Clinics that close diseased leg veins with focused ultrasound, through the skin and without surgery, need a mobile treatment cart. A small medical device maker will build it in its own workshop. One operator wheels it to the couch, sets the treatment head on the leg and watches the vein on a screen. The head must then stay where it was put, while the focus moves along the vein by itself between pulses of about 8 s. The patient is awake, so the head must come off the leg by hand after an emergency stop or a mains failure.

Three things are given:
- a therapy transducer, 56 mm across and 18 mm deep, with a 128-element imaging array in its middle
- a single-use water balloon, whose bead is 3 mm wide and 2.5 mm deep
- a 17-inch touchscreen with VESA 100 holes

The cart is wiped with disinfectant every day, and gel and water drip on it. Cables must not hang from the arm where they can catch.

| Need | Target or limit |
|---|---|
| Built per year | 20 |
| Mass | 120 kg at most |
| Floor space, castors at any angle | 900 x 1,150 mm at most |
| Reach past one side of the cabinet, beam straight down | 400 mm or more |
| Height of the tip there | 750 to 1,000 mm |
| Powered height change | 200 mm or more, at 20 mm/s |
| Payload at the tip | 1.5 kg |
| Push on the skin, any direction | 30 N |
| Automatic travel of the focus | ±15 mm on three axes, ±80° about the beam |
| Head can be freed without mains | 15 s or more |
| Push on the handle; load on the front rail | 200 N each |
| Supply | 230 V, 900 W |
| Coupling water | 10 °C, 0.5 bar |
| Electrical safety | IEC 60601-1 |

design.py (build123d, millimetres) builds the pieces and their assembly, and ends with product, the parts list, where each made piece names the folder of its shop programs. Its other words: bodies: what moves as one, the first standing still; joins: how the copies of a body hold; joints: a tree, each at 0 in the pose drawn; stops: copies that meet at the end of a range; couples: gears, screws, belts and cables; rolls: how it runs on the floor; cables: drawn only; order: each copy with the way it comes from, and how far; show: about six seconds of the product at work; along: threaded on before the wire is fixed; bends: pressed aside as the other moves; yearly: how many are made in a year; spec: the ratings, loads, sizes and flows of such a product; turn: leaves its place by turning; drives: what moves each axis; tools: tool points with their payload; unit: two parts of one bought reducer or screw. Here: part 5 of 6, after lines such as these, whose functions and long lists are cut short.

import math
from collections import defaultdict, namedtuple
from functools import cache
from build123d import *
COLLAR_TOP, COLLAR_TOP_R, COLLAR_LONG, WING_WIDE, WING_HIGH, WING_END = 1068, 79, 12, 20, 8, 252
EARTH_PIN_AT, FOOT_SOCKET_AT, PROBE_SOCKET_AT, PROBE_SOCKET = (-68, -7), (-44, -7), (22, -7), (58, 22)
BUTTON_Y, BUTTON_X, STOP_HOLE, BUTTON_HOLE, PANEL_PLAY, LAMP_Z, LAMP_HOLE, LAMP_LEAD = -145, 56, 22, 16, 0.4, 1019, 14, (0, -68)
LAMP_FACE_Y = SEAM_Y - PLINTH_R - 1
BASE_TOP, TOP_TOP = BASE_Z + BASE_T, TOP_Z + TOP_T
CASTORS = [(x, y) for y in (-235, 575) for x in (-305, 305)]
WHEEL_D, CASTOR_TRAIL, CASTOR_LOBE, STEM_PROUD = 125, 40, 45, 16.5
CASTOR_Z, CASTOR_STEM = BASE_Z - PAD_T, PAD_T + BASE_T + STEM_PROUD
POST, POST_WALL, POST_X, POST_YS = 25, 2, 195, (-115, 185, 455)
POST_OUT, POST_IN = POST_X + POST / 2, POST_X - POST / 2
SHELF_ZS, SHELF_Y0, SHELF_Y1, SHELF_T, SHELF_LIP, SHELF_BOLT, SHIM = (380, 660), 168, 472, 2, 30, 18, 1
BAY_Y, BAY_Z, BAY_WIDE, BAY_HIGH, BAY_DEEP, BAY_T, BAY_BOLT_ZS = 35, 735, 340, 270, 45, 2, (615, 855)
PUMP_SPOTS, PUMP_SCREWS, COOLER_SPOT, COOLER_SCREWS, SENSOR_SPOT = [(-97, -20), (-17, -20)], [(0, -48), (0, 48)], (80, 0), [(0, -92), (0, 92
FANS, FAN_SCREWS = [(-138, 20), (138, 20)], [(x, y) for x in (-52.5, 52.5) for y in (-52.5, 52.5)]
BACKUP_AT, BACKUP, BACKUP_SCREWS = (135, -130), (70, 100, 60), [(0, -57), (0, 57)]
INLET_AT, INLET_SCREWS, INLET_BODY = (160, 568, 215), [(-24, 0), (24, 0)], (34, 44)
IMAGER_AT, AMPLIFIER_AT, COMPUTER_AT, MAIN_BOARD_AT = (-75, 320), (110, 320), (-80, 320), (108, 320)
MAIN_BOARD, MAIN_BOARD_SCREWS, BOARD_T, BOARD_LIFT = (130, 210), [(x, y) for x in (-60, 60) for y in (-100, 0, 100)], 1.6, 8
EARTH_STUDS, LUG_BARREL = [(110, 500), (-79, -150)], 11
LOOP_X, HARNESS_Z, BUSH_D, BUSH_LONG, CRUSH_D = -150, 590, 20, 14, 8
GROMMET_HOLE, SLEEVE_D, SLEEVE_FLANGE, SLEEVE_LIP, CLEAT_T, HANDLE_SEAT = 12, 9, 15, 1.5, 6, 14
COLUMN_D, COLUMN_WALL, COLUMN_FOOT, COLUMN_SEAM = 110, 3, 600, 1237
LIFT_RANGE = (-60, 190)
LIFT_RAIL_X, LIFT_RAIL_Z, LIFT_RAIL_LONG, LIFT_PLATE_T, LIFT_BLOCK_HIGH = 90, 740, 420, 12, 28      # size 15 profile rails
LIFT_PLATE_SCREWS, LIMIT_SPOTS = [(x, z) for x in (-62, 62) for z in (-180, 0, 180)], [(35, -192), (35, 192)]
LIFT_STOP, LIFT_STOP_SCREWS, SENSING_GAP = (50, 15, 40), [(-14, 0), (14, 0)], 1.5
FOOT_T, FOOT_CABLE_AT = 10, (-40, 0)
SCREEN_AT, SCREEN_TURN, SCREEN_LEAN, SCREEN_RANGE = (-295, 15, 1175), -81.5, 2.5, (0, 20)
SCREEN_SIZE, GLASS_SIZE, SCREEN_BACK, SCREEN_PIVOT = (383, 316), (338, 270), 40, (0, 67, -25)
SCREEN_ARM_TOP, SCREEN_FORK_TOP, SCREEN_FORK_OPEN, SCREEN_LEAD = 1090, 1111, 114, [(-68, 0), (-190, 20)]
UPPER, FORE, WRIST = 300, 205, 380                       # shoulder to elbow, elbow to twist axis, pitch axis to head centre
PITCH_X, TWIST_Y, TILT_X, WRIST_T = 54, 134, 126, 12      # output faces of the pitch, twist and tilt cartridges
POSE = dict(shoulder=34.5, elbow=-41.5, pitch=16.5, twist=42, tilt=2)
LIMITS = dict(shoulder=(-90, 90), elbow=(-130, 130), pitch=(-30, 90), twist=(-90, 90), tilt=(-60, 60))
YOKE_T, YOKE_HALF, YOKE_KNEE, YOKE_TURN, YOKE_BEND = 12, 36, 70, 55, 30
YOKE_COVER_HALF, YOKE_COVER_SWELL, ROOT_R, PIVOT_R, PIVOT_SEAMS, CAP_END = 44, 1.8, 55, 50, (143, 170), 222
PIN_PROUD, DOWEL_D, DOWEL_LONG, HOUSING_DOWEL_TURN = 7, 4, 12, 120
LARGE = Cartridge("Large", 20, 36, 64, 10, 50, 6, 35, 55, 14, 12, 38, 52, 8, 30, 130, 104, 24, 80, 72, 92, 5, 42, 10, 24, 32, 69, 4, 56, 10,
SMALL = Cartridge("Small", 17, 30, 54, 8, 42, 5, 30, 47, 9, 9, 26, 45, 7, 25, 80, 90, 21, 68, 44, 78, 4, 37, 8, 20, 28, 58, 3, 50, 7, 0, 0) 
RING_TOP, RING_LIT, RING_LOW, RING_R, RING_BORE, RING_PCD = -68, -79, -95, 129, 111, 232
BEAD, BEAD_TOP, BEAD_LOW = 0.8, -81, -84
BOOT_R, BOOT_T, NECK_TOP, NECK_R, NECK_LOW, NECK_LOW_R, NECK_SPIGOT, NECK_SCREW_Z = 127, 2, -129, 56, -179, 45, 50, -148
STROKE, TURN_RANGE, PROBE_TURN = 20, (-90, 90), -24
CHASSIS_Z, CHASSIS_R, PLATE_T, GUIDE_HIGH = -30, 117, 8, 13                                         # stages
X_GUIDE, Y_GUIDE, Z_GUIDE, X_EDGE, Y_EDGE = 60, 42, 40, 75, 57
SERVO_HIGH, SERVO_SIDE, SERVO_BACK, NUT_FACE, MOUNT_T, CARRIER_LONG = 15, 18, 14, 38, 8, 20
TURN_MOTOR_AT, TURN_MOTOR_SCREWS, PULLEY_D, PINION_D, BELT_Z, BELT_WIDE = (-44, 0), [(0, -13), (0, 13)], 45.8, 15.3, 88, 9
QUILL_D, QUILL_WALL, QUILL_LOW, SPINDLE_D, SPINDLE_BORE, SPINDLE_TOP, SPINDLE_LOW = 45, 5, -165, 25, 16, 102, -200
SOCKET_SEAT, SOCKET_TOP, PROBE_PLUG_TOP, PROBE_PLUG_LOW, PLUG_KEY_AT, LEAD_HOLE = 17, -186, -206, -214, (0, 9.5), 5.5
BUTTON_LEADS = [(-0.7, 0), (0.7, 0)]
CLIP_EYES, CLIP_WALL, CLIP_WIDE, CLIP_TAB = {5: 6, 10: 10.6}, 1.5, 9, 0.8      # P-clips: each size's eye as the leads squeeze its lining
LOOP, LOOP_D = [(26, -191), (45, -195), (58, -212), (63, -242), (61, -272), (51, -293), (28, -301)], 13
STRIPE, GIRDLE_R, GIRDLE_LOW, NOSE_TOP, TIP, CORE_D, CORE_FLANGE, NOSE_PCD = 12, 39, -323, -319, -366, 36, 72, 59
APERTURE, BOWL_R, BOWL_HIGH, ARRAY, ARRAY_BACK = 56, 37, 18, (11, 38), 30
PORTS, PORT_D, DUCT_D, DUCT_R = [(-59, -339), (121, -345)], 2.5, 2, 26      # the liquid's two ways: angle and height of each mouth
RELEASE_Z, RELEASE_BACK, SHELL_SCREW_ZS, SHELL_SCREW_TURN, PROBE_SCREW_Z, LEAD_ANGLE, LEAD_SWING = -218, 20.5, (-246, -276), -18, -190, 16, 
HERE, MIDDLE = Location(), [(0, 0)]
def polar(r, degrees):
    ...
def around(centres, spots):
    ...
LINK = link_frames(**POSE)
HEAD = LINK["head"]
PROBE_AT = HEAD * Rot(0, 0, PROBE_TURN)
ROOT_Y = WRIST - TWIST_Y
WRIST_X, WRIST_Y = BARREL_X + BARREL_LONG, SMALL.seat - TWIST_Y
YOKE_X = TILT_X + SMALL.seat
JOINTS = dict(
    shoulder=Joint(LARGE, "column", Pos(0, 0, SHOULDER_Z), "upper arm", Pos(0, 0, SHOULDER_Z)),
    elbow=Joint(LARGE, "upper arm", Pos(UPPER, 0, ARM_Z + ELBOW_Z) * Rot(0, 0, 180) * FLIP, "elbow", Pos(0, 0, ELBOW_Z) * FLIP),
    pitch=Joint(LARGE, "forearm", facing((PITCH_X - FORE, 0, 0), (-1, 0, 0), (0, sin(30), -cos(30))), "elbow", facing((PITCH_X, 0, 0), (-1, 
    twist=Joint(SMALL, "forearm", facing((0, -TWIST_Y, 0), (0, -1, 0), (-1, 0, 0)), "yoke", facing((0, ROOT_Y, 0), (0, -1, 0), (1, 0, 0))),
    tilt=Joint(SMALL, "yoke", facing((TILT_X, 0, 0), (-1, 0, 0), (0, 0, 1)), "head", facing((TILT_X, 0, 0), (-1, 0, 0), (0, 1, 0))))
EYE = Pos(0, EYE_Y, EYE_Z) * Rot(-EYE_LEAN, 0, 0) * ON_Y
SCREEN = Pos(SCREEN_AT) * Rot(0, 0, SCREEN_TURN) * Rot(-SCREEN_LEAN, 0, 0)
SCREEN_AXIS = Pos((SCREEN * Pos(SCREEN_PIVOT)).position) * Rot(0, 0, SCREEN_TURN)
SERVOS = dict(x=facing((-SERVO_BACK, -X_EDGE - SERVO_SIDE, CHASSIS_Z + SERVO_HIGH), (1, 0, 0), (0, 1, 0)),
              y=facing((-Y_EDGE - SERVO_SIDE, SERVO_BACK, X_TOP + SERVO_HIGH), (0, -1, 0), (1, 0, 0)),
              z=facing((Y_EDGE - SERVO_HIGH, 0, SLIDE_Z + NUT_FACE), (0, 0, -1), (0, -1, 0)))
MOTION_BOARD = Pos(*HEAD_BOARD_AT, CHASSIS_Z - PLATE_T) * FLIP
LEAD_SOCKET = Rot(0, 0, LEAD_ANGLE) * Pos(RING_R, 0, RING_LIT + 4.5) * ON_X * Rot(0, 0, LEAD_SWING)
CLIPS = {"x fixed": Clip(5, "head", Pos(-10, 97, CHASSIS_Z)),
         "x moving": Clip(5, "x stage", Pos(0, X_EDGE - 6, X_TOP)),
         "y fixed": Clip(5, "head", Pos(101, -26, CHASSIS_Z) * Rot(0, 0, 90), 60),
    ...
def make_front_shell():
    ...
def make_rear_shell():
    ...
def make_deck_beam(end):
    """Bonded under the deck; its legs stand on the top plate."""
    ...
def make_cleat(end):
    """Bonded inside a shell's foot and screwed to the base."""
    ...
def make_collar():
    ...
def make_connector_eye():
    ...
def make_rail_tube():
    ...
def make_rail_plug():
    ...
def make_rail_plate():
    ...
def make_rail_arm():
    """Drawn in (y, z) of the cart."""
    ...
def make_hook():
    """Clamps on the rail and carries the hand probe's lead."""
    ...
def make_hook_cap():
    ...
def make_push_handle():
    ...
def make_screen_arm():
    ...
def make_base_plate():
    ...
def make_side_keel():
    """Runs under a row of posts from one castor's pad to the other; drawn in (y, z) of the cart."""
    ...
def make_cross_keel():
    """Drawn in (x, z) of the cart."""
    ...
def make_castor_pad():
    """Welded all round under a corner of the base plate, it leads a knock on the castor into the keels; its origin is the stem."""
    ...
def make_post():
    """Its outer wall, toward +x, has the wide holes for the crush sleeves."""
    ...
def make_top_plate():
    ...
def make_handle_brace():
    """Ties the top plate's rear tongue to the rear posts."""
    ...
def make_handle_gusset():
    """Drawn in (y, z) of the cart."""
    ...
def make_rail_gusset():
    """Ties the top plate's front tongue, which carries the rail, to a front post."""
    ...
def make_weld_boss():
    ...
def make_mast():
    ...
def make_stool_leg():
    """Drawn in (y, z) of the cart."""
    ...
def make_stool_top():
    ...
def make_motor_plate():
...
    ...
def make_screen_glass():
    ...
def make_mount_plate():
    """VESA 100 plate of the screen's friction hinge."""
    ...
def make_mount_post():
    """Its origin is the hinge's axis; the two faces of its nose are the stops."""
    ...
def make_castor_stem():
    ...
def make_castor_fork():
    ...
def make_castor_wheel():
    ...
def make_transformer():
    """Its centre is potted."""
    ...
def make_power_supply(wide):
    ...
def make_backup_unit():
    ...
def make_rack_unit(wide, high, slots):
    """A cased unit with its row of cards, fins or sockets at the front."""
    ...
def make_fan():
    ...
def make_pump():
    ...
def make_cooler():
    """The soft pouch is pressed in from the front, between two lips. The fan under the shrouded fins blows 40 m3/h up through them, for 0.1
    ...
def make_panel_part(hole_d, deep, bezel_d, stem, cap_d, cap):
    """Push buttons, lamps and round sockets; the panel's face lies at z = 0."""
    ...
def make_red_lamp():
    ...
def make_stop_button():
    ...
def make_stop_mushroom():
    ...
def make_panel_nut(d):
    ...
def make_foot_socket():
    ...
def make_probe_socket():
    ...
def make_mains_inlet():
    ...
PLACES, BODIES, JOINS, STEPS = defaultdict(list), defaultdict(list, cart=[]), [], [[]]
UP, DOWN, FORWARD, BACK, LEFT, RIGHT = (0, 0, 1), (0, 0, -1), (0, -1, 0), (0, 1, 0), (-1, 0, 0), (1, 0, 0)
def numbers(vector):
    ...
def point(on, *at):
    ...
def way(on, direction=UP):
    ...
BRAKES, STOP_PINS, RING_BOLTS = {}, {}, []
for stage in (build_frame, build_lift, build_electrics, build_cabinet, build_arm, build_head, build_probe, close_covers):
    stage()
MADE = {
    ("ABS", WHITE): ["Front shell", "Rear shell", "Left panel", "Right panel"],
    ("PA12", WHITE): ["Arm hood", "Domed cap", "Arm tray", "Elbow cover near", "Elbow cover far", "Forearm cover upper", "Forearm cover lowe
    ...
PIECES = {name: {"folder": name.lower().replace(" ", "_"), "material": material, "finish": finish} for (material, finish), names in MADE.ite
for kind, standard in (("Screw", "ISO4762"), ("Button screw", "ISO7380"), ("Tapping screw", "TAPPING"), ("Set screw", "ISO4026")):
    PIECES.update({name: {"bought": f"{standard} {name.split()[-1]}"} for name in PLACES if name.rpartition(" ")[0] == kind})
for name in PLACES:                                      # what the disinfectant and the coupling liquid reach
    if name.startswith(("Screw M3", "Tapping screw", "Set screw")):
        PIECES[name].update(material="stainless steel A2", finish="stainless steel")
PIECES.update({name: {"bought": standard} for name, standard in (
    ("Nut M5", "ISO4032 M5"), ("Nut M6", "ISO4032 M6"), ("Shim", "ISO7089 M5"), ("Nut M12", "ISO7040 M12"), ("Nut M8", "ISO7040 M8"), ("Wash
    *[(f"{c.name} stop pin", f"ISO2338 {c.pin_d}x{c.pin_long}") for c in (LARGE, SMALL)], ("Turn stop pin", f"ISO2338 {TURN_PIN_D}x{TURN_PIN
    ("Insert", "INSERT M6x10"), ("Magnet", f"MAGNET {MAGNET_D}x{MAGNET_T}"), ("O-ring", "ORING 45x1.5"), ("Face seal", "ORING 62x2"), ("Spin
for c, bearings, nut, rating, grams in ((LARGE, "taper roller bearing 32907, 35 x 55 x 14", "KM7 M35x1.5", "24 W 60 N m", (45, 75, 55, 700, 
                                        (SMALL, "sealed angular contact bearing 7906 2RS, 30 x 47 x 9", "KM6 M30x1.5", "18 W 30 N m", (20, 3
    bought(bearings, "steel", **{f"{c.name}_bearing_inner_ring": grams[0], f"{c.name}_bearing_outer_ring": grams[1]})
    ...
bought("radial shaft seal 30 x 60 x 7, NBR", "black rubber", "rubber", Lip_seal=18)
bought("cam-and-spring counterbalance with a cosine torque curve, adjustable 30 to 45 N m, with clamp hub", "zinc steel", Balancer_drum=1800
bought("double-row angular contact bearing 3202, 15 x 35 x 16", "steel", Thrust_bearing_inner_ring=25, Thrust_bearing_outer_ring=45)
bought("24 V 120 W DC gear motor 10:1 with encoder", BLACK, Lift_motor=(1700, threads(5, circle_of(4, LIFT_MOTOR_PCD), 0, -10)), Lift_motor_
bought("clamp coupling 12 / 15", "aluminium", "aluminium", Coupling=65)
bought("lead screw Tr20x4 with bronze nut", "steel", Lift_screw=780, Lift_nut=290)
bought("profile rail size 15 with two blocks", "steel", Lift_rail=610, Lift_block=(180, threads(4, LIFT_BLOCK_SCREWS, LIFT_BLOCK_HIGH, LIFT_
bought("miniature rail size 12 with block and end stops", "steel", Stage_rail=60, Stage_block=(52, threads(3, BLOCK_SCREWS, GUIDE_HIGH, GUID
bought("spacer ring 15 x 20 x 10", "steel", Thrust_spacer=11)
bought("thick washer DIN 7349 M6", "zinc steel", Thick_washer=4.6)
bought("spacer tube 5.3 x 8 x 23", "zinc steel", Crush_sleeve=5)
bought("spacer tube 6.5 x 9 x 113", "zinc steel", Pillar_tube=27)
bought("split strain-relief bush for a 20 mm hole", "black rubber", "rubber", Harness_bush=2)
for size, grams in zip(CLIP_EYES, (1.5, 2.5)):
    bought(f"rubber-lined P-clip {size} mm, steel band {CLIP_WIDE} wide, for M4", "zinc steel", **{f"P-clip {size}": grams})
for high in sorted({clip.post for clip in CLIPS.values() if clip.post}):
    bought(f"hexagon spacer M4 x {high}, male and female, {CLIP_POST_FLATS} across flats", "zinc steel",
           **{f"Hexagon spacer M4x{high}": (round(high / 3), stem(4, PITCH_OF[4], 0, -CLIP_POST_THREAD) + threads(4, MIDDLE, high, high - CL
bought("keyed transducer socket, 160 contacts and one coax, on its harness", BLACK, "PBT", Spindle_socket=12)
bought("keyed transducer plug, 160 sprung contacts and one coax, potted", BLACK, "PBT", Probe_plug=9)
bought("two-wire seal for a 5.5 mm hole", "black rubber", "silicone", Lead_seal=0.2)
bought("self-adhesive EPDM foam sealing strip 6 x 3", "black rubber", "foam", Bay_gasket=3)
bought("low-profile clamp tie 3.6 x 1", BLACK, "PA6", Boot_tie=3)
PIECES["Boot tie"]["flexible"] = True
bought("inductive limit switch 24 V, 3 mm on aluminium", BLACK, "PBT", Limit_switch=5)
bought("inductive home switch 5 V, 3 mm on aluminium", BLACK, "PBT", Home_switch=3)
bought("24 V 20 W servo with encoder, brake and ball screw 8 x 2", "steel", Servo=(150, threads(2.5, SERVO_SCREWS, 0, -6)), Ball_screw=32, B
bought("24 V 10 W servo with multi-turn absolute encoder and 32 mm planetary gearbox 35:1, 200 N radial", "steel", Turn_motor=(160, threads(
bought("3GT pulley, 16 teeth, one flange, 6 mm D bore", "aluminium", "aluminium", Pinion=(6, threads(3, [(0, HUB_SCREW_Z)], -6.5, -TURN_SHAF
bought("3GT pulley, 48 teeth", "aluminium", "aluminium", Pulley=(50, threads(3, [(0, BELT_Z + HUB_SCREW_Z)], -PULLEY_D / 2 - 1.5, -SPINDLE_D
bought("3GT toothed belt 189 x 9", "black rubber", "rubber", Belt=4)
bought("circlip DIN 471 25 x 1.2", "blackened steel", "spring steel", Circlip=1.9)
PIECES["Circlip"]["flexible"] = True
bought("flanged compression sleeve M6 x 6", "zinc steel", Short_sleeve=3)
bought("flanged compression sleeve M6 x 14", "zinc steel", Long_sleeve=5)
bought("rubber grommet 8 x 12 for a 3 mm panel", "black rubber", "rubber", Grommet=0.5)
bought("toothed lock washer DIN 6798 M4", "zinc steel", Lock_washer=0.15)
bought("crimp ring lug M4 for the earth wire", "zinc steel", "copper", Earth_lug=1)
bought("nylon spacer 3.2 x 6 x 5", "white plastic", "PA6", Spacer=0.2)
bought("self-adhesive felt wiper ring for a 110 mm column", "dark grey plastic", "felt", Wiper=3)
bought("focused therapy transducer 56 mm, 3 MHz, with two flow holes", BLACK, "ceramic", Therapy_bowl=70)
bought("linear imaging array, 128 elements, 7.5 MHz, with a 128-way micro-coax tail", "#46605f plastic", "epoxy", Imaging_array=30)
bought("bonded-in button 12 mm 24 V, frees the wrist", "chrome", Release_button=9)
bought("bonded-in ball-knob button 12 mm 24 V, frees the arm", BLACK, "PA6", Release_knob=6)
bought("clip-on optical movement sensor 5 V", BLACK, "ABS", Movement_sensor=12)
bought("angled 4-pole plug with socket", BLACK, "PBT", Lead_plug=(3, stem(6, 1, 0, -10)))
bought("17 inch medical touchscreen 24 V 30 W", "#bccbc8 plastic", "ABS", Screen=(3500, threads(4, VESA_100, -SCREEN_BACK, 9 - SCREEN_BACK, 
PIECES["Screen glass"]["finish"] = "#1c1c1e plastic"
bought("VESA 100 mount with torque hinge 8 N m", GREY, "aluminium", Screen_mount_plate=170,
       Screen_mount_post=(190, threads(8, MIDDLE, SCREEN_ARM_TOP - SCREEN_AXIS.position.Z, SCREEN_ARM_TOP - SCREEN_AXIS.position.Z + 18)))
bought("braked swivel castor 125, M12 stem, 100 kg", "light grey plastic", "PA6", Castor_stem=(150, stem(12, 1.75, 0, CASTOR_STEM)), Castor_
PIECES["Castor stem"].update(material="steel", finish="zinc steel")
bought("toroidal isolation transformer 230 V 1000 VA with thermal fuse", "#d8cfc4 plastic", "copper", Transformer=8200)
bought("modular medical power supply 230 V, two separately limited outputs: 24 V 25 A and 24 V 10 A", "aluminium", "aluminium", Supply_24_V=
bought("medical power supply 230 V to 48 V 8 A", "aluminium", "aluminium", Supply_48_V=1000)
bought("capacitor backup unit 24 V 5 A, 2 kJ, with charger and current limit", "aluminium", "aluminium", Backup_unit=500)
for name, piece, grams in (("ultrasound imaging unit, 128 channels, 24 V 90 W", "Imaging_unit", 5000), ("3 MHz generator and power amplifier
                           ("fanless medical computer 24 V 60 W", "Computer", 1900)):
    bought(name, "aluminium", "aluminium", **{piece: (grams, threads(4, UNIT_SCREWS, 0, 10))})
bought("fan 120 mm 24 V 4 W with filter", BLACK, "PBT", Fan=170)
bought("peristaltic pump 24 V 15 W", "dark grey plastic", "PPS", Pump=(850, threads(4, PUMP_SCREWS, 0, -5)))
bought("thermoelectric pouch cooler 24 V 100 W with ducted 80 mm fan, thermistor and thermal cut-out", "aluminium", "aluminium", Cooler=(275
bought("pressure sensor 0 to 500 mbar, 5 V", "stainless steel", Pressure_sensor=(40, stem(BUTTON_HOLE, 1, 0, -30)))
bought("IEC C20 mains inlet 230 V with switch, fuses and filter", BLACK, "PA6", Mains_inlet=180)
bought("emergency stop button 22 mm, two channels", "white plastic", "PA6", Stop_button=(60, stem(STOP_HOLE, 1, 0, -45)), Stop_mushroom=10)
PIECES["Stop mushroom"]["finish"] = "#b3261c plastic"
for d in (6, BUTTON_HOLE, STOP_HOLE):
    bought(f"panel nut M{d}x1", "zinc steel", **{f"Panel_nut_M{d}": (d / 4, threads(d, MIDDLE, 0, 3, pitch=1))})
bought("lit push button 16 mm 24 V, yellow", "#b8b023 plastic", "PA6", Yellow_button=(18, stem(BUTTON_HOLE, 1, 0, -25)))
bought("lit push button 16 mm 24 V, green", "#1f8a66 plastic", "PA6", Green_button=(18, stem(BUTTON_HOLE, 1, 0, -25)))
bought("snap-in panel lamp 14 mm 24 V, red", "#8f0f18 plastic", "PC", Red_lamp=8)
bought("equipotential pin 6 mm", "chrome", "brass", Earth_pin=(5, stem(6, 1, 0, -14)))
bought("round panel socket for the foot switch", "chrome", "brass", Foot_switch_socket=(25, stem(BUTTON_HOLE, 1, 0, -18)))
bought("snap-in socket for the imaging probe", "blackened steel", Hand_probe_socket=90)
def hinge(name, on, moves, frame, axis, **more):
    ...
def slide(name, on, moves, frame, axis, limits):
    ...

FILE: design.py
def arm_joint(name, on, moves, axis, **after):
    return hinge(name, on, moves, LINK[moves], axis, range=[limit - POSE[name] for limit in LIMITS[name]], holds_by=BRAKES[name], **({"after": after} if after else {}))


# "after" is a pose from which the whole range clears the cabinet and the screen; nothing locks one joint behind another
STAGES = (("x", "head", "x stage", RIGHT), ("y", "x stage", "y stage", FORWARD), ("z", "y stage", "z stage", DOWN))
AXES = [slide("lift", "cart", "column", HERE, UP, LIFT_RANGE), hinge("lift screw", "cart", "lift screw", HERE, UP),
        arm_joint("shoulder", "column", "upper arm", UP, lift=LIFT_RANGE[1], elbow=90),
        arm_joint("elbow", "upper arm", "elbow", UP, pitch=LIMITS["pitch"][1] - POSE["pitch"]),
        arm_joint("pitch", "elbow", "forearm", LEFT, elbow=90),
        arm_joint("twist", "forearm", "yoke", BACK, elbow=60), arm_joint("tilt", "yoke", "head", RIGHT, elbow=60),
        *[slide(f"shift {axis}", on, moves, HEAD, direction, (-STROKE, STROKE)) for axis, on, moves, direction in STAGES],
        *[hinge(f"{axis} screw", on, f"{axis} screw", HEAD * SERVOS[axis], UP) for axis, on, _, _ in STAGES],
        hinge("turn", "z stage", "probe", HEAD, UP, range=list(TURN_RANGE)), hinge("turn motor", "z stage", "turn motor", HEAD * Pos(TURN_MOTOR_AT), UP),
        hinge("screen tilt", "cart", "screen", SCREEN_AXIS, LEFT, range=[limit - SCREEN_LEAN for limit in SCREEN_RANGE], holds_by=["Screen mount post-1", "Screen mount plate-1"]),
        *[joint for k, (x, y) in enumerate(CASTORS, 1) for joint in (hinge(f"castor {k}", "cart", f"castor {k}", Pos(x, y, CASTOR_Z), UP),
                                                                    hinge(f"wheel {k}", f"castor {k}", f"wheel {k}", Pos(x, y + CASTOR_TRAIL, WHEEL_D / 2), RIGHT))]]
SERVO_OF = dict(y=1, x=2, z=3)                           # in the order of fitting
SLOTTED = dict(shoulder="Upper link-1", elbow="Elbow bracket-1", pitch="Elbow bracket-1", twist="Yoke-1", tilt="Head bracket-1")
STOPS = [*[{"joint": name, "at": limit - POSE[name], "between": [STOP_PINS[name], SLOTTED[name]]} for name in JOINTS for limit in LIMITS[name]],
         *[{"joint": "lift", "at": limit, "between": [f"Column saddle-{k}", f"Lift stop-{k}"]} for k, limit in enumerate(LIFT_RANGE, 1)],
         *[{"joint": f"shift {axis}", "at": limit, "between": [f"Stage block-{k}", f"Stage rail-{k}"]} for axis, k in zip("xyz", (1, 3, 5)) for limit in (-STROKE, STROKE)],
         *[{"joint": "turn", "at": limit, "between": ["Turn stop pin-1", "Neck-1"]} for limit in TURN_RANGE],
         *[{"joint": "screen tilt", "at": limit - SCREEN_LEAN, "between": ["Screen mount plate-1", "Screen mount post-1"]} for limit in SCREEN_RANGE]]

# ---------------------------------------------------------------- cables
# Rails: mains 230 V 4 A from the inlet through the isolation transformer; 48 V 8 A for the amplifier alone; 24 V 10 A for computer, screen and imaging unit (7.5 A); 24 V 25 A for the main board
# (24 A with every load at its peak, by a lead of 4 x 1.5 mm2, two cores a pole); 5 V 1 A and 3.3 V made on the main and motion boards.
# Stop: the button's two channels hold relays K1 and K2 on the main board, whose contacts in series feed every motor, the pumps, the foot switch and the 48 V supply's enable. They stay open until
# the green button has precharged that rail and the controller has found neither contact welded.
# Beam: the computer sets power and pulse length over CAN. The amplifier's gate input carries current only through the stop relays, the foot switch and the controller's timing switch in series;
# its ready line is read back, and the controller can also shut down the 48 V supply.
# Main board: lift motor (5 A; its bridge is cut at 9 A, or 1800 N, by a shunt and the controller's comparator; encoder in the same cable), two limit switches, pumps (0.7 A), cooler with its fan (4.4 A),
# fans, pressure sensor, buttons, lamp, foot switch, amplifier, the computer's CAN link, and one lead each to shoulder, elbow, pitch and twist: the encoder's serial line, and 1 A for the brake,
# passed on by a jumper. Fuses: 5 A bus, 5 A backup unit, 3 A fans, buttons, lamps and switches, 10 A lift, 2 A pumps and foot switch, 6.3 A cooler.
# Motion board, on the bus cable (switched 24 V 4 A, backed-up 24 V 1 A and CAN): servos X, Y, Z (0.9 A, limited to 1.6) and turn (0.5 A, limited to 0.8) on bridges U4 to U7 with their encoders,
# the servos' brakes (Q1), three home switches, the tilt encoder and brake (Q2), the lamp board (Q3), both release buttons and the movement sensor.
# Each plug that carries CAN, the encoders' RS-485 line or the movement sensor's line has a TVS array beside it.
# Probe: a 50 ohm coax from the amplifier, and a screened bundle of 128 micro-coax (AWG 42) from the imaging unit, end in the spindle's socket: 128 signals, 29 screens and 3 poles for the buttons.
# They are drawn in from the head; the bundle's far end is four staggered plugs 8 mm wide, which pass the shafts end-on, as the bus plug does.
# Stages: every lead from the head to a stage is a high-flex one, and crosses in a free U between a clip on the chassis and a clip on that stage.
CABLES = []
Stop = namedtuple("Stop", "body at radius heading", defaults=[0, None])


def on_link(body, frame, *points):
    return [Stop(body, (frame * Pos(p)).position) for p in points]


def in_cart(*points):
    return on_link("cart", HERE, *points)


def in_head(body, *points):
    return on_link(body, HEAD, *points)


def cable(d, *stops, finish="black rubber"):
    """A cable through corners, each rounded to three diameters; a stop with a heading lies on a curve."""
    ways = [(b.at - a.at).normalized() for a, b in zip(stops, stops[1:])]
    through = [(stops[0].body, stops[0].at, ways[0])]
    for stop, before, after in zip(stops[1:], ways, ways[1:]):
        if stop.heading is not None:
            before = after = stop.heading
        back = max(3.05 * d, stop.radius) * math.tan(math.radians(before.get_angle(after)) / 2)
        through += [(stop.body, stop.at - before * back, before), (stop.body, stop.at + after * back, after)] if back > 0.5 else [(stop.body, stop.at, after)]
    through.append((stops[-1].body, stops[-1].at, ways[-1]))
    CABLES.append({"d": d, "finish": finish, "through": [[body, numbers(at), numbers(heading)] for body, at, heading in through]})


# The arm's harness: body, corner of its middle line in that link's frame, the direction in which its cables lie side by side, and a radius where it follows a bend.
RISER_X, LOOP_Z, ARCH_Z, ARCH_RISE, LANE, CAP_LANE = -90, 260, 1385, 33, 3.3, 37.3
BUNDLE_D, COAX_D, BESIDE, OVER = 6, 4.5, 5.4, 4.6         # the imaging bundle runs between bus and coax, and the joints' leads lie over them
(IN_KNEE, IN_END), (OUT_START, OUT_KNEE) = yoke_line(ROOT_Y - YOKE_T - LANE, YOKE_X - LANE), yoke_line(ROOT_Y + LANE, YOKE_X + YOKE_T + LANE)
along = lambda a, b, share: tuple(Vector(a) + (Vector(b) - Vector(a)) * share)
HARNESS = [("cart", (LOOP_X, 120, 620), RIGHT), ("cart", (LOOP_X, 0, 620), RIGHT), ("cart", (LOOP_X, 0, 560), RIGHT), ("cart", (LOOP_X, 0, LOOP_Z), BACK), ("cart", (RISER_X, 0, LOOP_Z), BACK),
           ("column", (RISER_X, 0, 500), BACK), ("column", (*FOOT_CABLE_AT, 560), BACK), ("column", (*FOOT_CABLE_AT, 1060), BACK), ("column", (0, 0, 1120), BACK), ("column", (0, 0, 1175), BACK),
           ("upper arm", (0, 0, 1305), BACK), ("upper arm", (0, 0, ARCH_Z), BACK), ("upper arm", (UPPER, 0, ARCH_Z + ARCH_RISE), BACK), ("upper arm", (UPPER, 0, 1378), BACK),
           ("elbow", (0, 0, 30), BACK), ("elbow", (0, 0, 0), BACK), ("elbow", (PITCH_X, 0, 0), BACK), ("forearm", (-85, 0, 0), (0, 0.7, 0.7)), ("forearm", (-25, 0, 0), UP), ("forearm", (0, 0, 0), UP),
           ("forearm", (0, -60, 0), UP), ("yoke", (0, ROOT_Y - YOKE_T, 0), UP), ("yoke", (0, 215, 0), UP), ("yoke", (26, 215, 0), UP), ("yoke", (44, IN_KNEE[1], 0), UP), ("yoke", (*IN_KNEE, 0), UP, YOKE_BEND - LANE),
           ("yoke", along(IN_KNEE, IN_END, 0.22), UP), ("yoke", along(OUT_START, OUT_KNEE, 0.8), UP), ("yoke", (*OUT_KNEE, 0), UP, YOKE_BEND + YOKE_T + LANE), ("yoke", (OUT_KNEE[0], CAP_LANE, 0), UP),
           ("yoke", (CAP_END - 7, CAP_LANE, 0), UP), ("yoke", (CAP_END - 7, 0, 0), UP), ("head", (TILT_X - YOKE_T, 0, 0), UP)]
BELOW_SHOULDER, ABOVE_ELBOW, IN_FOREARM = 8, 12, 20      # corners that a joint's lead shares with the harness


def harness(aside, over=0, corners=None):
    """One lane of the harness, so far aside of its middle line and over it."""
    spots = [(LINK.get(body, HERE) * Pos(at)).position for body, at, *_ in HARNESS]
    ways = [(b - a).normalized() for a, b in zip(spots, spots[1:])]
    lane = []
    for (body, _, across, *radius), at, before, after in zip(HARNESS, spots, ways[:1] + ways, ways + ways[-1:]):
        across = Vector(way(LINK.get(body, HERE), across))
        lane.append(Stop(body, at + across * aside + across.cross(before + after) * (over / (1 + before.dot(after))), *radius))
    return lane[:corners]


# Plugs of the main board and of the motion board, in each board's frame.
MAIN_PLUGS = {**{name: (x, -96) for name, x in zip(("bus", "shoulder", "elbow", "pitch", "twist"), range(-42, 43, 21))},
              **{name: (55, y) for name, y in zip(("cooler", "return pump", "pressure", "feed pump", "foot switch", "yellow", "stop", "green", "lamp"), (-78, -56, -41, -26, -13, 16, 36, 56, 74))},
              **{name: (-44, y) for name, y in zip(("supply", "enable", "lift", "left fan", "right fan", "low limit", "high limit", "computer"), (-72, -50, -28, 0, 18, 38, 58, 80))},
              "backup": (22, -74), "amplifier": (30, 90)}
MOTION_PLUGS = {**{name: (x, 23) for name, x in zip(("x servo", "x home", "turn motor", "sensor", "tilt", "bus"), (-42, -27, -11, 6, 22.5, 43))},
                **{name: (x, -23) for name, x in zip(("y servo", "y home", "lamps", "release", "z home", "z servo"), (-41, -22, -6, 8, 22, 41))}}
LAMP_PLUG = (-6, -104)


def from_main(name, z):
    """Straight up from a plug of the main board."""
    (x, y), = around([MAIN_BOARD_AT], [MAIN_PLUGS[name]])
    return in_cart((x, y, SHELF_ZS[1] + BOARD_LIFT - SHELF_T + BOARD_T), (x, y, z))


def from_motion(name, z):
    """Straight down from a plug of the motion board."""
    x, y, top = point(MOTION_BOARD, *MOTION_PLUGS[name], 5 + BOARD_T)
    return in_head("head", (x, y, top), (x, y, z))


def square(stops, *moves):
    """Goes on from the last corner along one axis of the cart at a time: "x", 20, "z", 700."""
    for axis, to in zip(moves[::2], moves[1::2]):
        stops = stops + in_cart([to if name == axis else now for name, now in zip("xyz", stops[-1].at)])
    return stops


def in_clip(name, *xs):
    """Points on the axis of a clip's eye, so far from its middle."""
    size, body, seat, post = CLIPS[name]
    return on_link(body, HEAD * seat * Pos(0, 0, post), *[(x, *clip_eye(size)) for x in xs])


# The middle line of each stage's service loop: its corners on the head, and those on the stage
CLIP_END = CLIP_WIDE / 2
OVER_SPINDLE = point(HEAD.inverse(), in_clip("z moving", 0)[0].at)[2]
SERVICE_LOOPS = dict(
    x=(in_clip("x fixed", -10, -CLIP_END, CLIP_END, 43), in_clip("x moving", 33, CLIP_END, -CLIP_END)),
    y=(in_clip("y fixed", CLIP_END, -CLIP_END, -39), in_clip("y moving", 52, CLIP_END, -CLIP_END)),
    z=(in_clip("z feed", CLIP_END, -CLIP_END, -22) + in_clip("z fixed", 22, CLIP_END, -CLIP_END, -125),
       in_clip("z moving", -96, -CLIP_END, CLIP_END) + in_head("z stage", (0, 0, OVER_SPINDLE)) + in_head("probe", (0, 0, SOCKET_TOP))))
# Where each lead lies beside that line as it enters the first clip, in the head's frame.
LOOP_LANES = {"y servo": ("x", (0, -0.5, 1.4)), "y home": ("x", (0, 0.5, -1.4)), "z servo": ("y", (-0.5, 0, 1.4)), "z home": ("y", (0.5, 0, -1.4)),
              "coax": ("z", (0, 0, 3)), "bundle": ("z", (0, 0, -2.3)), "turn motor": ("z", (-3.5, 0, 1.4)), "release": ("z", (3.5, 0, 1.4))}


def service_loop(lead):
    """A lead's lane through its clips. The last corner on the head and the first on the stage are rounded into one U, which hangs free."""
    stage, aside = LOOP_LANES[lead]
    fixed, moving = SERVICE_LOOPS[stage]
    stops, k, aside, lane = fixed + moving, len(fixed), Vector(way(HEAD, aside)), []
    ways = [(b.at - a.at).normalized() for a, b in zip(stops, stops[1:])]
    for stop, before, after in zip(stops, ways[:1] + ways, ways + ways[-1:]):
        aside -= before * (aside.dot(before + after) / before.dot(before + after))
        lane.append(Stop(stop.body, stop.at + aside))
    crown = (lane[k - 1].at + lane[k].at) / 2
    out, home = [Edge.make_tangent_arc(corner.at - leg * (crown - corner.at).length, leg, crown) for corner, leg in ((lane[k - 1], ways[k - 2]), (lane[k], -ways[k]))]
    return [*lane[:k - 1], *[Stop("head", out @ t, heading=out % t) for t in (0, 0.25)], *[Stop(lane[k].body, home @ t, heading=-(home % t)) for t in (0.25, 0)], *lane[k + 1:]]


def wire_power():
    mains, earth = "#3a3a3c rubber", "#9bb021 plastic"
    cable(7, *square(in_cart((INLET_AT[0], 516, 220)), "y", 475, "x", 0, "y", 415), finish=mains)
    cable(3, *square(in_cart((INLET_AT[0] - 8, 516, 205)), "y", EARTH_STUDS[0][1], "x", EARTH_STUDS[0][0] + LUG_BARREL, "z", BASE_TOP + 4.5), finish=earth)
    cable(3, *square(on_link("cart", EYE, (*EARTH_PIN_AT, -17)), "y", EARTH_STUDS[1][1], "z", BASE_TOP + 4.5), finish=earth)
    for side in (-1, 1):
        cable(5, *square(in_cart((side * 15, 226, 205)), "y", 186, "x", side * 150, "z", 256, "y", 204), finish=mains)
    cable(5, *square(in_cart((140, 204, 262)), "y", 180, "z", 330, "y", 146, "z", 540), *in_cart((122, 170, 540), (122, 192, 540)))
    cable(5, *square(in_cart((-140, 204, 262)), "y", 180, "z", 330, "y", 140, "z", 564, "y", 174, "x", -88, "y", 192))
    cable(4, *square(in_cart((-124, 204, 262)), "y", 180, "z", 330, "y", 146, "z", 690, "y", 177, "x", -95, "y", 192))
    cable(3, *square(in_cart((-70, 192, 690)), "y", 164, "z", 576, "y", 192))

def wire_cabinet():
    down = lambda name, z: square(from_main(name, 705), "x", 28, "z", z)
    cable(8, *square(from_main("supply", 720) + in_cart((28, 282, 720)), "z", 352, "x", -131, "y", 155, "z", 256, "y", 204))
    cable(3, *square(down("enable", 308), "y", 180, "x", 128, "z", 258, "y", 204))
    cable(5, *square(down("lift", 316), "y", 90, "z", 260, "x", -4, "y", 36))
    for (x, y), name, z in zip(FANS, ("left fan", "right fan"), (324, 330)):
        cable(3, *square(down(name, z), "y", 100, "x", x, "z", 175, "y", y + 60))
    (x, low), (_, high) = [(x, LIFT_RAIL_Z + z - 4) for x, z in LIMIT_SPOTS]
    cable(3, *square(down("low limit", 338), "y", 100, "z", 495), *in_cart((x, 100, 525), (x, 100, low)))
    cable(3, *square(down("high limit", 344), "y", 94, "z", 470), *in_cart((47, 100, 510), (47, 100, high - 50), (x, 100, high - 20), (x, 100, high)))
    cable(4, *square(from_main("amplifier", 712), "x", 28, "z", 595, "x", 92, "y", 172, "z", 540, "y", 192))
    cable(4, *square(from_main("backup", 730), "x", 33, "z", 290, "y", 100, "x", BACKUP_AT[0], "y", -55, "z", BASE_TOP + 40, "y", BACKUP_AT[1] + BACKUP[1] / 2))
    cable(3, *square(from_main("computer", 745), "x", -80, "y", 172, "z", 698, "y", 192))
    cable(5, *square(from_main("cooler", 845), "y", 208, "x", 130, "y", BAY_Y + COOLER_SPOT[0], "x", 185, "z", BAY_Z + 80))
    for name, (y, z), top in (("return pump", PUMP_SPOTS[1], 853), ("feed pump", PUMP_SPOTS[0], 865)):
        cable(3, *square(from_main(name, top), "y", BAY_Y + y, "x", 124, "z", BAY_Z + z, "x", POST_OUT - 70))
    cable(3, *square(from_main("pressure", 859), "y", BAY_Y + SENSOR_SPOT[0], "z", BAY_Z + SENSOR_SPOT[1], "x", POST_OUT + BAY_T - 30))
    socket = on_link("cart", EYE, (*FOOT_SOCKET_AT, -21))[0].at
    cable(3, *square(from_main("foot switch", 871), "y", -95, "x", socket.X, "y", -160, "z", socket.Z, "y", socket.Y))
    for name, x, d, z, low in (("yellow", -BUTTON_X, 3, 878, 25), ("stop", 0, 4, 886, 45), ("green", BUTTON_X, 3, 900, 25)):
        cable(d, *square(from_main(name, z), "y", -105, "x", x, "y", BUTTON_Y, "z", TOP_TOP - low))
    cable(3, *square(from_main("lamp", 940), "y", LAMP_LEAD[1], "x", LAMP_LEAD[0], "z", LAMP_Z, "y", LAMP_FACE_Y + 16))
    socket = on_link("cart", EYE, (*PROBE_SOCKET_AT, -31))[0].at
    cable(6, *square(in_cart((-80, 192, 570)), "y", 170, "x", -128, "y", -160, "x", socket.X, "z", socket.Z, "y", socket.Y))
    (x0, y0), (x1, y1) = SCREEN_LEAD
    cable(4, *square(in_cart((-65, 192, 700)), "y", 176, "z", 900, "x", -130, "y", y0, "z", 938, "x", x0, "z", COLLAR_TOP + 9), *in_cart((x1, y1, COLLAR_TOP + 9), (x1, y1, 1125)),
          *on_link("screen", SCREEN, (0, SCREEN_BACK + 55, 80), (0, SCREEN_BACK, 80)))


def encoder_back(name, *points):
    """Points (x, y, height) behind a joint's encoder, in its housing's frame."""
    j = JOINTS[name]
    return on_link(j.holder, LINK[j.holder] * j.seat, *[(x, y, -j.size.length - j.size.brake_t - j.size.encoder_t - z) for x, y, z in points])


def wire_arm():
    def to_harness(name, z, aside, over=0, corners=None):
        lane = harness(aside, over, corners)
        return square(from_main(name, z), "y", 174, "x", lane[0].at.X, "y", 140, "z", lane[0].at.Z) + lane[1:]

    probe = lambda *points: on_link("probe", PROBE_AT, *points)
    cable(COAX_D, *to_harness("bus", 760, -BESIDE), *in_head("head", (90, 0, -BESIDE), (90, 0, -72)), *from_motion("bus", -72)[::-1], finish="#55585c rubber")
    for name, d, start, aside, y, tail in (("coax", COAX_D, (105, 192, 540), BESIDE, 3.6, [(0, 3.6, -300), (8, 3.6, -326), (14, 3.6, BOWL_SEAT)]),
                                           ("bundle", BUNDLE_D, (-62, 192, 570), 0, -2.6, [(0, -2.6, TIP + ARRAY_BACK)])):
        lane = harness(aside)
        cable(d, *square(in_cart(start), "y", 170 - aside, "z", 615 + aside, "x", lane[0].at.X), *lane, *in_head("head", (95, 0, aside)), *service_loop(name))
        cable(d, *probe((0, y, PROBE_PLUG_LOW), *tail))
    cable(2, *to_harness("shoulder", 768, -3.3, OVER, BELOW_SHOULDER), *encoder_back("shoulder", (-24, 0, 50), (-24, 0, 0)))
    cable(2, *to_harness("elbow", 772, -1.1, OVER, ABOVE_ELBOW), *encoder_back("elbow", (24, 0, 30), (24, 0, 0)))
    cable(2, *to_harness("pitch", 776, 1.1, OVER, IN_FOREARM - 1), *on_link("forearm", LINK["forearm"], (-10, OVER, 1.1), (-10, *BALANCER_LEAD), (WRIST_X + WRIST_T, *BALANCER_LEAD)))
    cable(2, *to_harness("twist", 780, 3.3, OVER, IN_FOREARM), *encoder_back("twist", (OVER, -3.3, 10), (OVER, -17, 10), (OVER, -17, 0)))
    for name, j in JOINTS.items():
        r, t = j.size.encoder_d / 2, j.size.encoder_t
        cable(1.5, *encoder_back(name, (r, 0, 5 - t), (r + 5, 0, 5 - t), (r + 5, 0, -t)))


def wire_head():
    head, probe = lambda *points: in_head("head", *points), lambda *points: on_link("probe", PROBE_AT, *points)
    cable(3, *from_motion("x servo", -62), *head((-82, -15, -62), (-82, -15, -24), (-82, -60, -24), (-82, -X_EDGE - SERVO_SIDE, -15), (-66, -X_EDGE - SERVO_SIDE, -15)))
    cable(3, *from_motion("x home", -67), *head((-60, 52, -67), (-70, 22, -67), (-70, 22, -25), (-70, 41, -25)))
    cable(3, *from_motion("y servo", -60), *head((-60, 106, -57), (-60, 106, -24)), *service_loop("y servo"),
          *in_head("x stage", (-30, 79.5, -4.5), (-Y_EDGE - SERVO_SIDE, 79.5, 6), (-Y_EDGE - SERVO_SIDE, 66, 6)))
    cable(3, *from_motion("y home", -60), *head((-42, 115, -58), (-42, 115, -27)), *service_loop("y home"), *in_head("x stage", (-22, 76.5, -4.5), (-22, 59, -5)))
    cable(3, *from_motion("turn motor", -78), *head((55, 52, -78), (78, 34, -78), (90.5, 31, -45), (90.5, 31, 3.2)), *service_loop("turn motor")[:-2],
          *in_head("z stage", (-11, -8, 121.5), (-5, -34.5, 121.5)), *in_clip("turn motor", -17, -CLIP_END, CLIP_END, 22),
          *in_head("z stage", (TURN_MOTOR_AT[0], -24, 38), (TURN_MOTOR_AT[0], -11, 38)))
    # The lamp board's and the sensor socket's leads lie in service loops, so that they are plugged in while the band still hangs 150 below the chassis.
    cable(2, *from_motion("lamps", -53), *head((-74, 76, -53), (-103, 10, -53), (-96, -35, -53), (-112, -30, -55), (-114, 20, -55), (-80, 86, -55), (LAMP_PLUG[0] - 12, 108, -55),
                                             (LAMP_PLUG[0], -LAMP_PLUG[1], -58), (LAMP_PLUG[0], -LAMP_PLUG[1], RING_TOP)))
    cable(2, *from_motion("sensor", -55), *head((72, 78, -55), (104, 10, -55), (92, -55, -55), (70, -62, -62), (72, -10, RING_LIT + 4.5)), *on_link("head", HEAD * LEAD_SOCKET, (0, 0, -50), (0, 0, -10)))
    cable(2, *from_motion("tilt", -58), *head((84, 10, -58), (84, -OVER, -28), (84, -OVER, 0), (TILT_X, -OVER, 0)), *encoder_back("tilt", (0, -OVER, 11), (15, -15, 11), (15, -15, 0)))
    cable(3, *from_motion("z servo", -62), *head((78, -8, -62), (92, -8, -45), (92, -8, 36)), *service_loop("z servo"), *in_head("y stage", (69.5, 5, 89.5), (69.5, 5, 146), (54, 0, 146)))
    cable(3, *from_motion("z home", -65), *head((50, 60, -65), (74, -11, -65), (92.5, -11, -45), (92.5, -11, 33)), *service_loop("z home"),
          *in_head("y stage", (69.5, 2, 92.5), (69.5, 2, 126), (53.5, -20.5, 126), (53.5, -20.5, 107)))
    cable(2, *from_motion("release", -68), *head((88, 36, -68), (88, 36, -28), (102, 36, -15), (102, 36, 3.2)), *service_loop("release"))
    for side in (-1, 1):
        for y, _ in BUTTON_LEADS:
            cable(1, *probe((5 * side, y, PROBE_PLUG_LOW), (5 * side, y, RELEASE_Z), (RELEASE_BACK * side, y, RELEASE_Z)))
    # The sensor's lead hangs in a loop for the probe's whole turn and stroke; its last bight lies behind the plug
    cable(3.5, *on_link("probe", PROBE_AT * SENSOR_CLIP, (*polar(LOOP_D / 2 + 3.5, 45), 0)), Stop("head", (HEAD * Pos(90, 44, -147)).position, 400),
          *head((131, 101, -84), (140, 87, -58), (133, 59, -50), (130, 75, -81)), *on_link("head", HEAD * LEAD_SOCKET, (0, -30, 5), (0, -20, 5)))


for stage in (wire_power, wire_cabinet, wire_arm, wire_head):
    stage()

product = {
    "name": "Focused ultrasound cart for leg veins", "yearly": 20, "pieces": PIECES, "bodies": dict(BODIES), "joins": JOINS, "joints": AXES, "stops": STOPS,
    "couples": [{"follows": "lift screw", "drive": "lift", "ratio": -360 / 4, "between": ["Lift screw-1", "Lift nut-1"], "unit": True},
                *[{"follows": f"{axis} screw", "drive": f"shift {axis}", "ratio": -360 / 2, "between": [f"Ball screw-{k}", f"Ball nut-{k}"], "unit": True} for axis, k in SERVO_OF.items()],
                {"follows": "turn motor", "drive": "turn", "between": ["Pinion-1", "Pulley-1"], "belt": "Belt-1"}],
    "drives": [{"joint": "lift", "by": ["Lift motor-1", "Lift motor shaft-1"], "rated": 1000, "peak": 1800, "speed": 20},
               *[{"joint": f"shift {axis}", "by": [f"Servo-{k}", f"Ball screw-{k}"], "rated": 100, "peak": 160, "speed": 10, "brake": True} for axis, k in SERVO_OF.items()],
               {"joint": "turn", "by": ["Turn motor-1", "Turn motor shaft-1"], "rated": 2, "peak": 3, "speed": 20}],
    "tools": [{"on": "Probe nose-1", "at": point(HEAD, 0, 0, TIP), "payload_kg": 1.5}],
    "bends": [["Boot-1", other] for other in ("Neck-1", "Neck ring-1", "Quill-1", "Set screw M6x25-1", *RING_BOLTS)],
    "rolls": {"along": [0, -1, 0], "wheels": [[f"wheel {k}", f"Castor wheel-{k}"] for k in range(1, len(CASTORS) + 1)]},
    "cables": CABLES, "order": STEPS[0],
    "show": [{"move": {"roll": 200, "lift": 120, "elbow": 45}, "seconds": 1.3},
             {"move": {"shoulder": -60, "pitch": -14, "twist": -42, "tilt": -4}, "seconds": 1.5},
             {"move": {"lift": -20, "shift z": 15}, "seconds": 1},
             {"light": True, "move": {"shift x": -20, "turn": -60}, "seconds": 0.8},
             {"move": {"shift x": 20, "shift y": 15, "turn": 40}, "seconds": 1.4}],
    "spec": {"grams": 120000, "volts": 230, "watts": 900, "mates": [["Screen-1", "VESA 100"]],
             "loads": [{"on": "Push handle-1", "newtons": 200, "way": [0, -1, 0]}, {"on": "Rail tube-1", "newtons": 200, "way": [0, 0, -1]}],
             "flows": [{"of": "water", "bar": 0.5, "in": point(PROBE_AT, *polar(32, angle), z), "out": point(PROBE_AT, *polar(DUCT_R, angle), TIP + 4), "bore": DUCT_D} for angle, z in PORTS]}}

if __name__ == "__main__":
    assembly = Compound(children=[
        *[at * make_base_plate() for at in PLACES["Base plate"]],  # Base plate
        *[at * make_side_keel() for at in PLACES["Side keel"]],  # Side keel
        *[at * make_cross_keel() for at in PLACES["Cross keel"]],  # Cross keel
        *[at * make_castor_pad() for at in PLACES["Castor pad"]],  # Castor pad
        *[at * make_stool_leg() for at in PLACES["Stool leg"]],  # Stool leg
        *[at * make_stool_top() for at in PLACES["Stool top"]],  # Stool top
        *[at * make_mast() for at in PLACES["Mast"]],  # Mast
        *[at * make_weld_boss() for at in PLACES["Weld boss"]],  # Weld boss
        *[at * make_inlet_plate() for at in PLACES["Inlet plate"]],  # Inlet plate
        *[at * make_post() for at in PLACES["Post"]],  # Post
        *[at * make_strap() for at in PLACES["Strap"]],  # Strap
        *[at * make_harness_plate() for at in PLACES["Harness plate"]],  # Harness plate
        *[at * make_top_plate() for at in PLACES["Top plate"]],  # Top plate
        *[at * make_handle_brace() for at in PLACES["Handle brace"]],  # Handle brace
        *[at * make_handle_gusset() for at in PLACES["Handle gusset"]],  # Handle gusset
        *[at * make_rail_gusset() for at in PLACES["Rail gusset"]],  # Rail gusset
        *[at * make_castor_stem() for at in PLACES["Castor stem"]],  # Castor stem
        *[at * make_castor_fork() for at in PLACES["Castor fork"]],  # Castor fork
        *[at * make_castor_wheel() for at in PLACES["Castor wheel"]],  # Castor wheel
        *[at * make_nut(12) for at in PLACES["Nut M12"]],  # Nut M12
        *[at * make_motor_plate() for at in PLACES["Motor plate"]],  # Motor plate
        *[at * make_lift_motor() for at in PLACES["Lift motor"]],  # Lift motor
        *[at * make_lift_motor_shaft() for at in PLACES["Lift motor shaft"]],  # Lift motor shaft
        *[at * make_coupling() for at in PLACES["Coupling"]],  # Coupling
        *[at * make_sleeve(15.1, 20, 0, 10) for at in PLACES["Thrust spacer"]],  # Thrust spacer
        *[at * make_thrust_bell() for at in PLACES["Thrust bell"]],  # Thrust bell
        *[at * make_inner_ring(15, 35, 16) for at in PLACES["Thrust bearing inner ring"]],  # Thrust bearing inner ring
        *[at * make_outer_ring(15, 35, 16) for at in PLACES["Thrust bearing outer ring"]],  # Thrust bearing outer ring
        *[at * make_bearing_cap() for at in PLACES["Bearing cap"]],  # Bearing cap
        *[at * make_sleeve(6.4, 17, 0, 3) for at in PLACES["Thick washer"]],  # Thick washer
        *[at * make_lift_plate() for at in PLACES["Lift plate"]],  # Lift plate
        *[at * make_lift_rail() for at in PLACES["Lift rail"]],  # Lift rail
        *[at * make_lift_block() for at in PLACES["Lift block"]],  # Lift block
        *[at * make_lift_stop() for at in PLACES["Lift stop"]],  # Lift stop
        *[at * make_proximity_switch(LIFT_BLOCK_HIGH - SENSING_GAP) for at in PLACES["Limit switch"]],  # Limit switch
        *[at * make_column_saddle() for at in PLACES["Column saddle"]],  # Column saddle
        *[at * make_column_tube() for at in PLACES["Column tube"]],  # Column tube
        *[at * make_column_head() for at in PLACES["Column head"]],  # Column head
        *[at * make_column_foot() for at in PLACES["Column foot"]],  # Column foot
        *[at * make_harness_bush() for at in PLACES["Harness bush"]],  # Harness bush
        *[at * make_lift_screw() for at in PLACES["Lift screw"]],  # Lift screw
        *[at * make_lift_nut() for at in PLACES["Lift nut"]],  # Lift nut
        *[at * make_column_cap() for at in PLACES["Column cap"]],  # Column cap
        *[at * make_transformer() for at in PLACES["Transformer"]],  # Transformer
        *[at * make_nut(8) for at in PLACES["Nut M8"]],  # Nut M8
        *[at * make_power_supply(64) for at in PLACES["Supply 24 V"]],  # Supply 24 V
        *[at * make_power_supply(50) for at in PLACES["Supply 48 V"]],  # Supply 48 V
        *[at * make_backup_unit() for at in PLACES["Backup unit"]],  # Backup unit
        *[at * make_fan() for at in PLACES["Fan"]],  # Fan
        *[at * make_sleeve(4.3, 8, 0, 0.5) for at in PLACES["Lock washer"]],  # Lock washer
        *[at * make_earth_lug() for at in PLACES["Earth lug"]],  # Earth lug
        *[at * make_mains_inlet() for at in PLACES["Mains inlet"]],  # Mains inlet
        *[at * make_shelf(0) for at in PLACES["Lower shelf"]],  # Lower shelf
        *[at * make_clinch_nut() for at in PLACES["Clinch nut"]],  # Clinch nut
        *[at * make_rack_unit(180, 220, 8) for at in PLACES["Imaging unit"]],  # Imaging unit
        *[at * make_rack_unit(110, 190, 7) for at in PLACES["Amplifier"]],  # Amplifier
        *[at * make_sleeve(5.3, CRUSH_D, POST_WALL - POST, 0) for at in PLACES["Crush sleeve"]],  # Crush sleeve
        *[at * make_sleeve(5.3, 10, 0, SHIM) for at in PLACES["Shim"]],  # Shim
        *[at * make_shelf(1) for at in PLACES["Upper shelf"]],  # Upper shelf
        *[at * make_rack_unit(170, 65, 4) for at in PLACES["Computer"]],  # Computer
        *[at * make_sleeve(3, 4.2, 0, BOARD_LIFT) for at in PLACES["Stand-off"]],  # Stand-off
        *[at * make_main_board() for at in PLACES["Main board"]],  # Main board
        *[at * make_pump_bay() for at in PLACES["Pump bay"]],  # Pump bay
        *[at * make_pump() for at in PLACES["Pump"]],  # Pump
        *[at * make_cooler() for at in PLACES["Cooler"]],  # Cooler
        *[at * make_panel_part(BUTTON_HOLE, 30, 22, 8, 6, 12) for at in PLACES["Pressure sensor"]],  # Pressure sensor
        *[at * make_panel_nut(BUTTON_HOLE) for at in PLACES["Panel nut M16"]],  # Panel nut M16
        *[at * make_nut(5) for at in PLACES["Nut M5"]],  # Nut M5
        *[at * make_nut(6) for at in PLACES["Nut M6"]],  # Nut M6
        *[at * make_grommet() for at in PLACES["Grommet"]],  # Grommet
        *[at * make_front_shell() for at in PLACES["Front shell"]],  # Front shell
        *[at * make_cleat("front") for at in PLACES["Front cleat"]],  # Front cleat
        *[at * make_red_lamp() for at in PLACES["Red lamp"]],  # Red lamp
        *[at * make_flanged_sleeve(CLEAT_T) for at in PLACES["Short sleeve"]],  # Short sleeve
        *[at * make_rear_shell() for at in PLACES["Rear shell"]],  # Rear shell
        *[at * make_cleat("rear") for at in PLACES["Rear cleat"]],  # Rear cleat
        *[at * make_deck_beam("front") for at in PLACES["Deck beam front"]],  # Deck beam front
        *[at * make_deck_beam("rear") for at in PLACES["Deck beam rear"]],  # Deck beam rear
        *[at * make_panel_part(BUTTON_HOLE, 25, 19, 34, 17, 6) for at in PLACES["Green button"]],  # Green button
        *[at * make_stop_button() for at in PLACES["Stop button"]],  # Stop button
        *[at * make_stop_mushroom() for at in PLACES["Stop mushroom"]],  # Stop mushroom
        *[at * make_panel_nut(STOP_HOLE) for at in PLACES["Panel nut M22"]],  # Panel nut M22
        *[at * make_panel_part(BUTTON_HOLE, 25, 19, 34, 17, 6) for at in PLACES["Yellow button"]],  # Yellow button
        *[at * make_connector_eye() for at in PLACES["Connector eye"]],  # Connector eye
        *[at * make_panel_part(6, 14, 9, 2, 5, 5) for at in PLACES["Earth pin"]],  # Earth pin
        *[at * make_panel_nut(6) for at in PLACES["Panel nut M6"]],  # Panel nut M6
        *[at * make_foot_socket() for at in PLACES["Foot switch socket"]],  # Foot switch socket
        *[at * make_probe_socket() for at in PLACES["Hand probe socket"]],  # Hand probe socket
        *[at * make_collar() for at in PLACES["Collar"]],  # Collar
        *[at * make_sleeve(6, 7, -10, 0) for at in PLACES["Insert"]],  # Insert
        *[at * make_sleeve(6.5, SLEEVE_D, 0, COLLAR_TOP - TOP_TOP) for at in PLACES["Pillar tube"]],  # Pillar tube
        *[at * make_sleeve(COLUMN_D - 0.8, COLUMN_D + 8, 0, 5) for at in PLACES["Wiper"]],  # Wiper
        *[at * make_screen_arm() for at in PLACES["Screen arm"]],  # Screen arm
        *[at * make_mount_post() for at in PLACES["Screen mount post"]],  # Screen mount post
        *[at * make_mount_plate() for at in PLACES["Screen mount plate"]],  # Screen mount plate
        *[at * make_screen() for at in PLACES["Screen"]],  # Screen
        *[at * make_screen_glass() for at in PLACES["Screen glass"]],  # Screen glass
        *[at * make_rail_plate() for at in PLACES["Rail plate"]],  # Rail plate
        *[at * make_rail_arm() for at in PLACES["Rail arm"]],  # Rail arm
        *[at * make_rail_tube() for at in PLACES["Rail tube"]],  # Rail tube
        *[at * make_rail_plug() for at in PLACES["Rail plug"]],  # Rail plug
        *[at * make_hook() for at in PLACES["Hook"]],  # Hook
        *[at * make_hook_cap() for at in PLACES["Hook cap"]],  # Hook cap
        *[at * make_push_handle() for at in PLACES["Push handle"]],  # Push handle
        *[at * make_flanged_sleeve(HANDLE_SEAT) for at in PLACES["Long sleeve"]],  # Long sleeve
        *[at * make_joint_housing(LARGE) for at in PLACES["Large housing"]],  # Large housing
        *[at * make_pin(LARGE.pin_d, LARGE.pin_long) for at in PLACES["Large stop pin"]],  # Large stop pin
        *[at * make_inner_ring(LARGE.journal, LARGE.race, LARGE.wide) for at in PLACES["Large bearing inner ring"]],  # Large bearing inner ring
        *[at * make_outer_ring(LARGE.journal, LARGE.race, LARGE.wide) for at in PLACES["Large bearing outer ring"]],  # Large bearing outer ring
        *[at * make_joint_shaft(LARGE) for at in PLACES["Large shaft"]],  # Large shaft
        *[at * make_pin(DOWEL_D, DOWEL_LONG) for at in PLACES["Dowel"]],  # Dowel
        *[at * make_locknut(LARGE) for at in PLACES["Large locknut"]],  # Large locknut
        *[at * make_o_ring(62, 2) for at in PLACES["Face seal"]],  # Face seal
        *[at * make_lip_seal(LARGE) for at in PLACES["Lip seal"]],  # Lip seal

        *[at * make_brake_body(LARGE) for at in PLACES["Large brake body"]],  # Large brake body
        *[at * make_brake_hub(LARGE) for at in PLACES["Large brake hub"]],  # Large brake hub
        *[at * make_encoder_body(LARGE) for at in PLACES["Large encoder body"]],  # Large encoder body
        *[at * make_encoder_ring(LARGE) for at in PLACES["Large encoder ring"]],  # Large encoder ring
        *[at * make_upper_link() for at in PLACES["Upper link"]],  # Upper link
        *[at * make_elbow_bracket() for at in PLACES["Elbow bracket"]],  # Elbow bracket
        *[at * make_forearm_barrel() for at in PLACES["Forearm barrel"]],  # Forearm barrel
        *[at * make_wrist_bracket() for at in PLACES["Wrist bracket"]],  # Wrist bracket
        *[at * make_balancer_drum() for at in PLACES["Balancer drum"]],  # Balancer drum
        *[at * make_balancer_arbor() for at in PLACES["Balancer arbor"]],  # Balancer arbor
        *[at * make_joint_housing(SMALL) for at in PLACES["Small housing"]],  # Small housing
        *[at * make_pin(SMALL.pin_d, SMALL.pin_long) for at in PLACES["Small stop pin"]],  # Small stop pin
        *[at * make_inner_ring(SMALL.journal, SMALL.race, SMALL.wide) for at in PLACES["Small bearing inner ring"]],  # Small bearing inner ring
        *[at * make_outer_ring(SMALL.journal, SMALL.race, SMALL.wide) for at in PLACES["Small bearing outer ring"]],  # Small bearing outer ring
        *[at * make_joint_shaft(SMALL) for at in PLACES["Small shaft"]],  # Small shaft
        *[at * make_locknut(SMALL) for at in PLACES["Small locknut"]],  # Small locknut
        *[at * make_brake_body(SMALL) for at in PLACES["Small brake body"]],  # Small brake body
        *[at * make_brake_hub(SMALL) for at in PLACES["Small brake hub"]],  # Small brake hub
        *[at * make_encoder_body(SMALL) for at in PLACES["Small encoder body"]],  # Small encoder body
        *[at * make_encoder_ring(SMALL) for at in PLACES["Small encoder ring"]],  # Small encoder ring
        *[at * make_yoke() for at in PLACES["Yoke"]],  # Yoke
        *[at * make_head_bracket() for at in PLACES["Head bracket"]],  # Head bracket
        *[at * make_chassis() for at in PLACES["Chassis"]],  # Chassis
        *[at * make_stage_rail() for at in PLACES["Stage rail"]],  # Stage rail
        *[at * make_stage_block() for at in PLACES["Stage block"]],  # Stage block
        *[at * make_proximity_switch(GUIDE_HIGH - SENSING_GAP) for at in PLACES["Home switch"]],  # Home switch
        *[at * make_x_plate() for at in PLACES["X plate"]],  # X plate
        *[at * make_y_plate() for at in PLACES["Y plate"]],  # Y plate
        *[at * make_servo() for at in PLACES["Servo"]],  # Servo
        *[at * make_ball_screw() for at in PLACES["Ball screw"]],  # Ball screw
        *[at * make_ball_nut() for at in PLACES["Ball nut"]],  # Ball nut
        *[at * make_servo_mount() for at in PLACES["Servo mount"]],  # Servo mount
        *[at * make_nut_carrier() for at in PLACES["Nut carrier"]],  # Nut carrier
        *[at * make_z_plate() for at in PLACES["Z plate"]],  # Z plate
        *[at * make_z_slide() for at in PLACES["Z slide"]],  # Z slide
        *[at * make_quill() for at in PLACES["Quill"]],  # Quill
        *[at * make_spindle() for at in PLACES["Spindle"]],  # Spindle
        *[at * make_inner_ring(SPINDLE_D, 37, 7) for at in PLACES["Spindle bearing inner ring"]],  # Spindle bearing inner ring
        *[at * make_outer_ring(SPINDLE_D, 37, 7) for at in PLACES["Spindle bearing outer ring"]],  # Spindle bearing outer ring
        *[at * make_pulley() for at in PLACES["Pulley"]],  # Pulley
        *[at * make_circlip() for at in PLACES["Circlip"]],  # Circlip
        *[at * make_turn_motor() for at in PLACES["Turn motor"]],  # Turn motor
        *[at * make_turn_motor_shaft() for at in PLACES["Turn motor shaft"]],  # Turn motor shaft
        *[at * make_sleeve(3.2, 7, 0, 0.5) for at in PLACES["Washer M3"]],  # Washer M3
        *[at * make_pinion() for at in PLACES["Pinion"]],  # Pinion
        *[at * make_belt() for at in PLACES["Belt"]],  # Belt
        *[at * make_probe_plug() for at in PLACES["Probe plug"]],  # Probe plug
        *[at * make_spindle_socket() for at in PLACES["Spindle socket"]],  # Spindle socket
        *[at * make_lead_seal() for at in PLACES["Lead seal"]],  # Lead seal
        *[at * make_p_clip(5) for at in PLACES["P-clip 5"]],  # P-clip 5
        *[at * make_p_clip(10) for at in PLACES["P-clip 10"]],  # P-clip 10
        *[at * make_clip_post(25) for at in PLACES["Hexagon spacer M4x25"]],  # Hexagon spacer M4x25
        *[at * make_clip_post(35) for at in PLACES["Hexagon spacer M4x35"]],  # Hexagon spacer M4x35
        *[at * make_clip_post(60) for at in PLACES["Hexagon spacer M4x60"]],  # Hexagon spacer M4x60
        *[at * make_motion_board() for at in PLACES["Motion board"]],  # Motion board
        *[at * make_sleeve(3.2, 6, 0, 5) for at in PLACES["Spacer"]],  # Spacer
        *[at * make_light_ring() for at in PLACES["Light ring"]],  # Light ring
        *[at * make_lamp_board() for at in PLACES["Lamp board"]],  # Lamp board
        *[at * make_head_band() for at in PLACES["Head band"]],  # Head band
        *[at * make_boot() for at in PLACES["Boot"]],  # Boot
        *[at * make_sleeve(2 * BOOT_R - 0.6, 2 * BOOT_R + 1.4, BEAD_LOW - 0.3, BEAD_TOP + 0.3) for at in PLACES["Boot tie"]],  # Boot tie
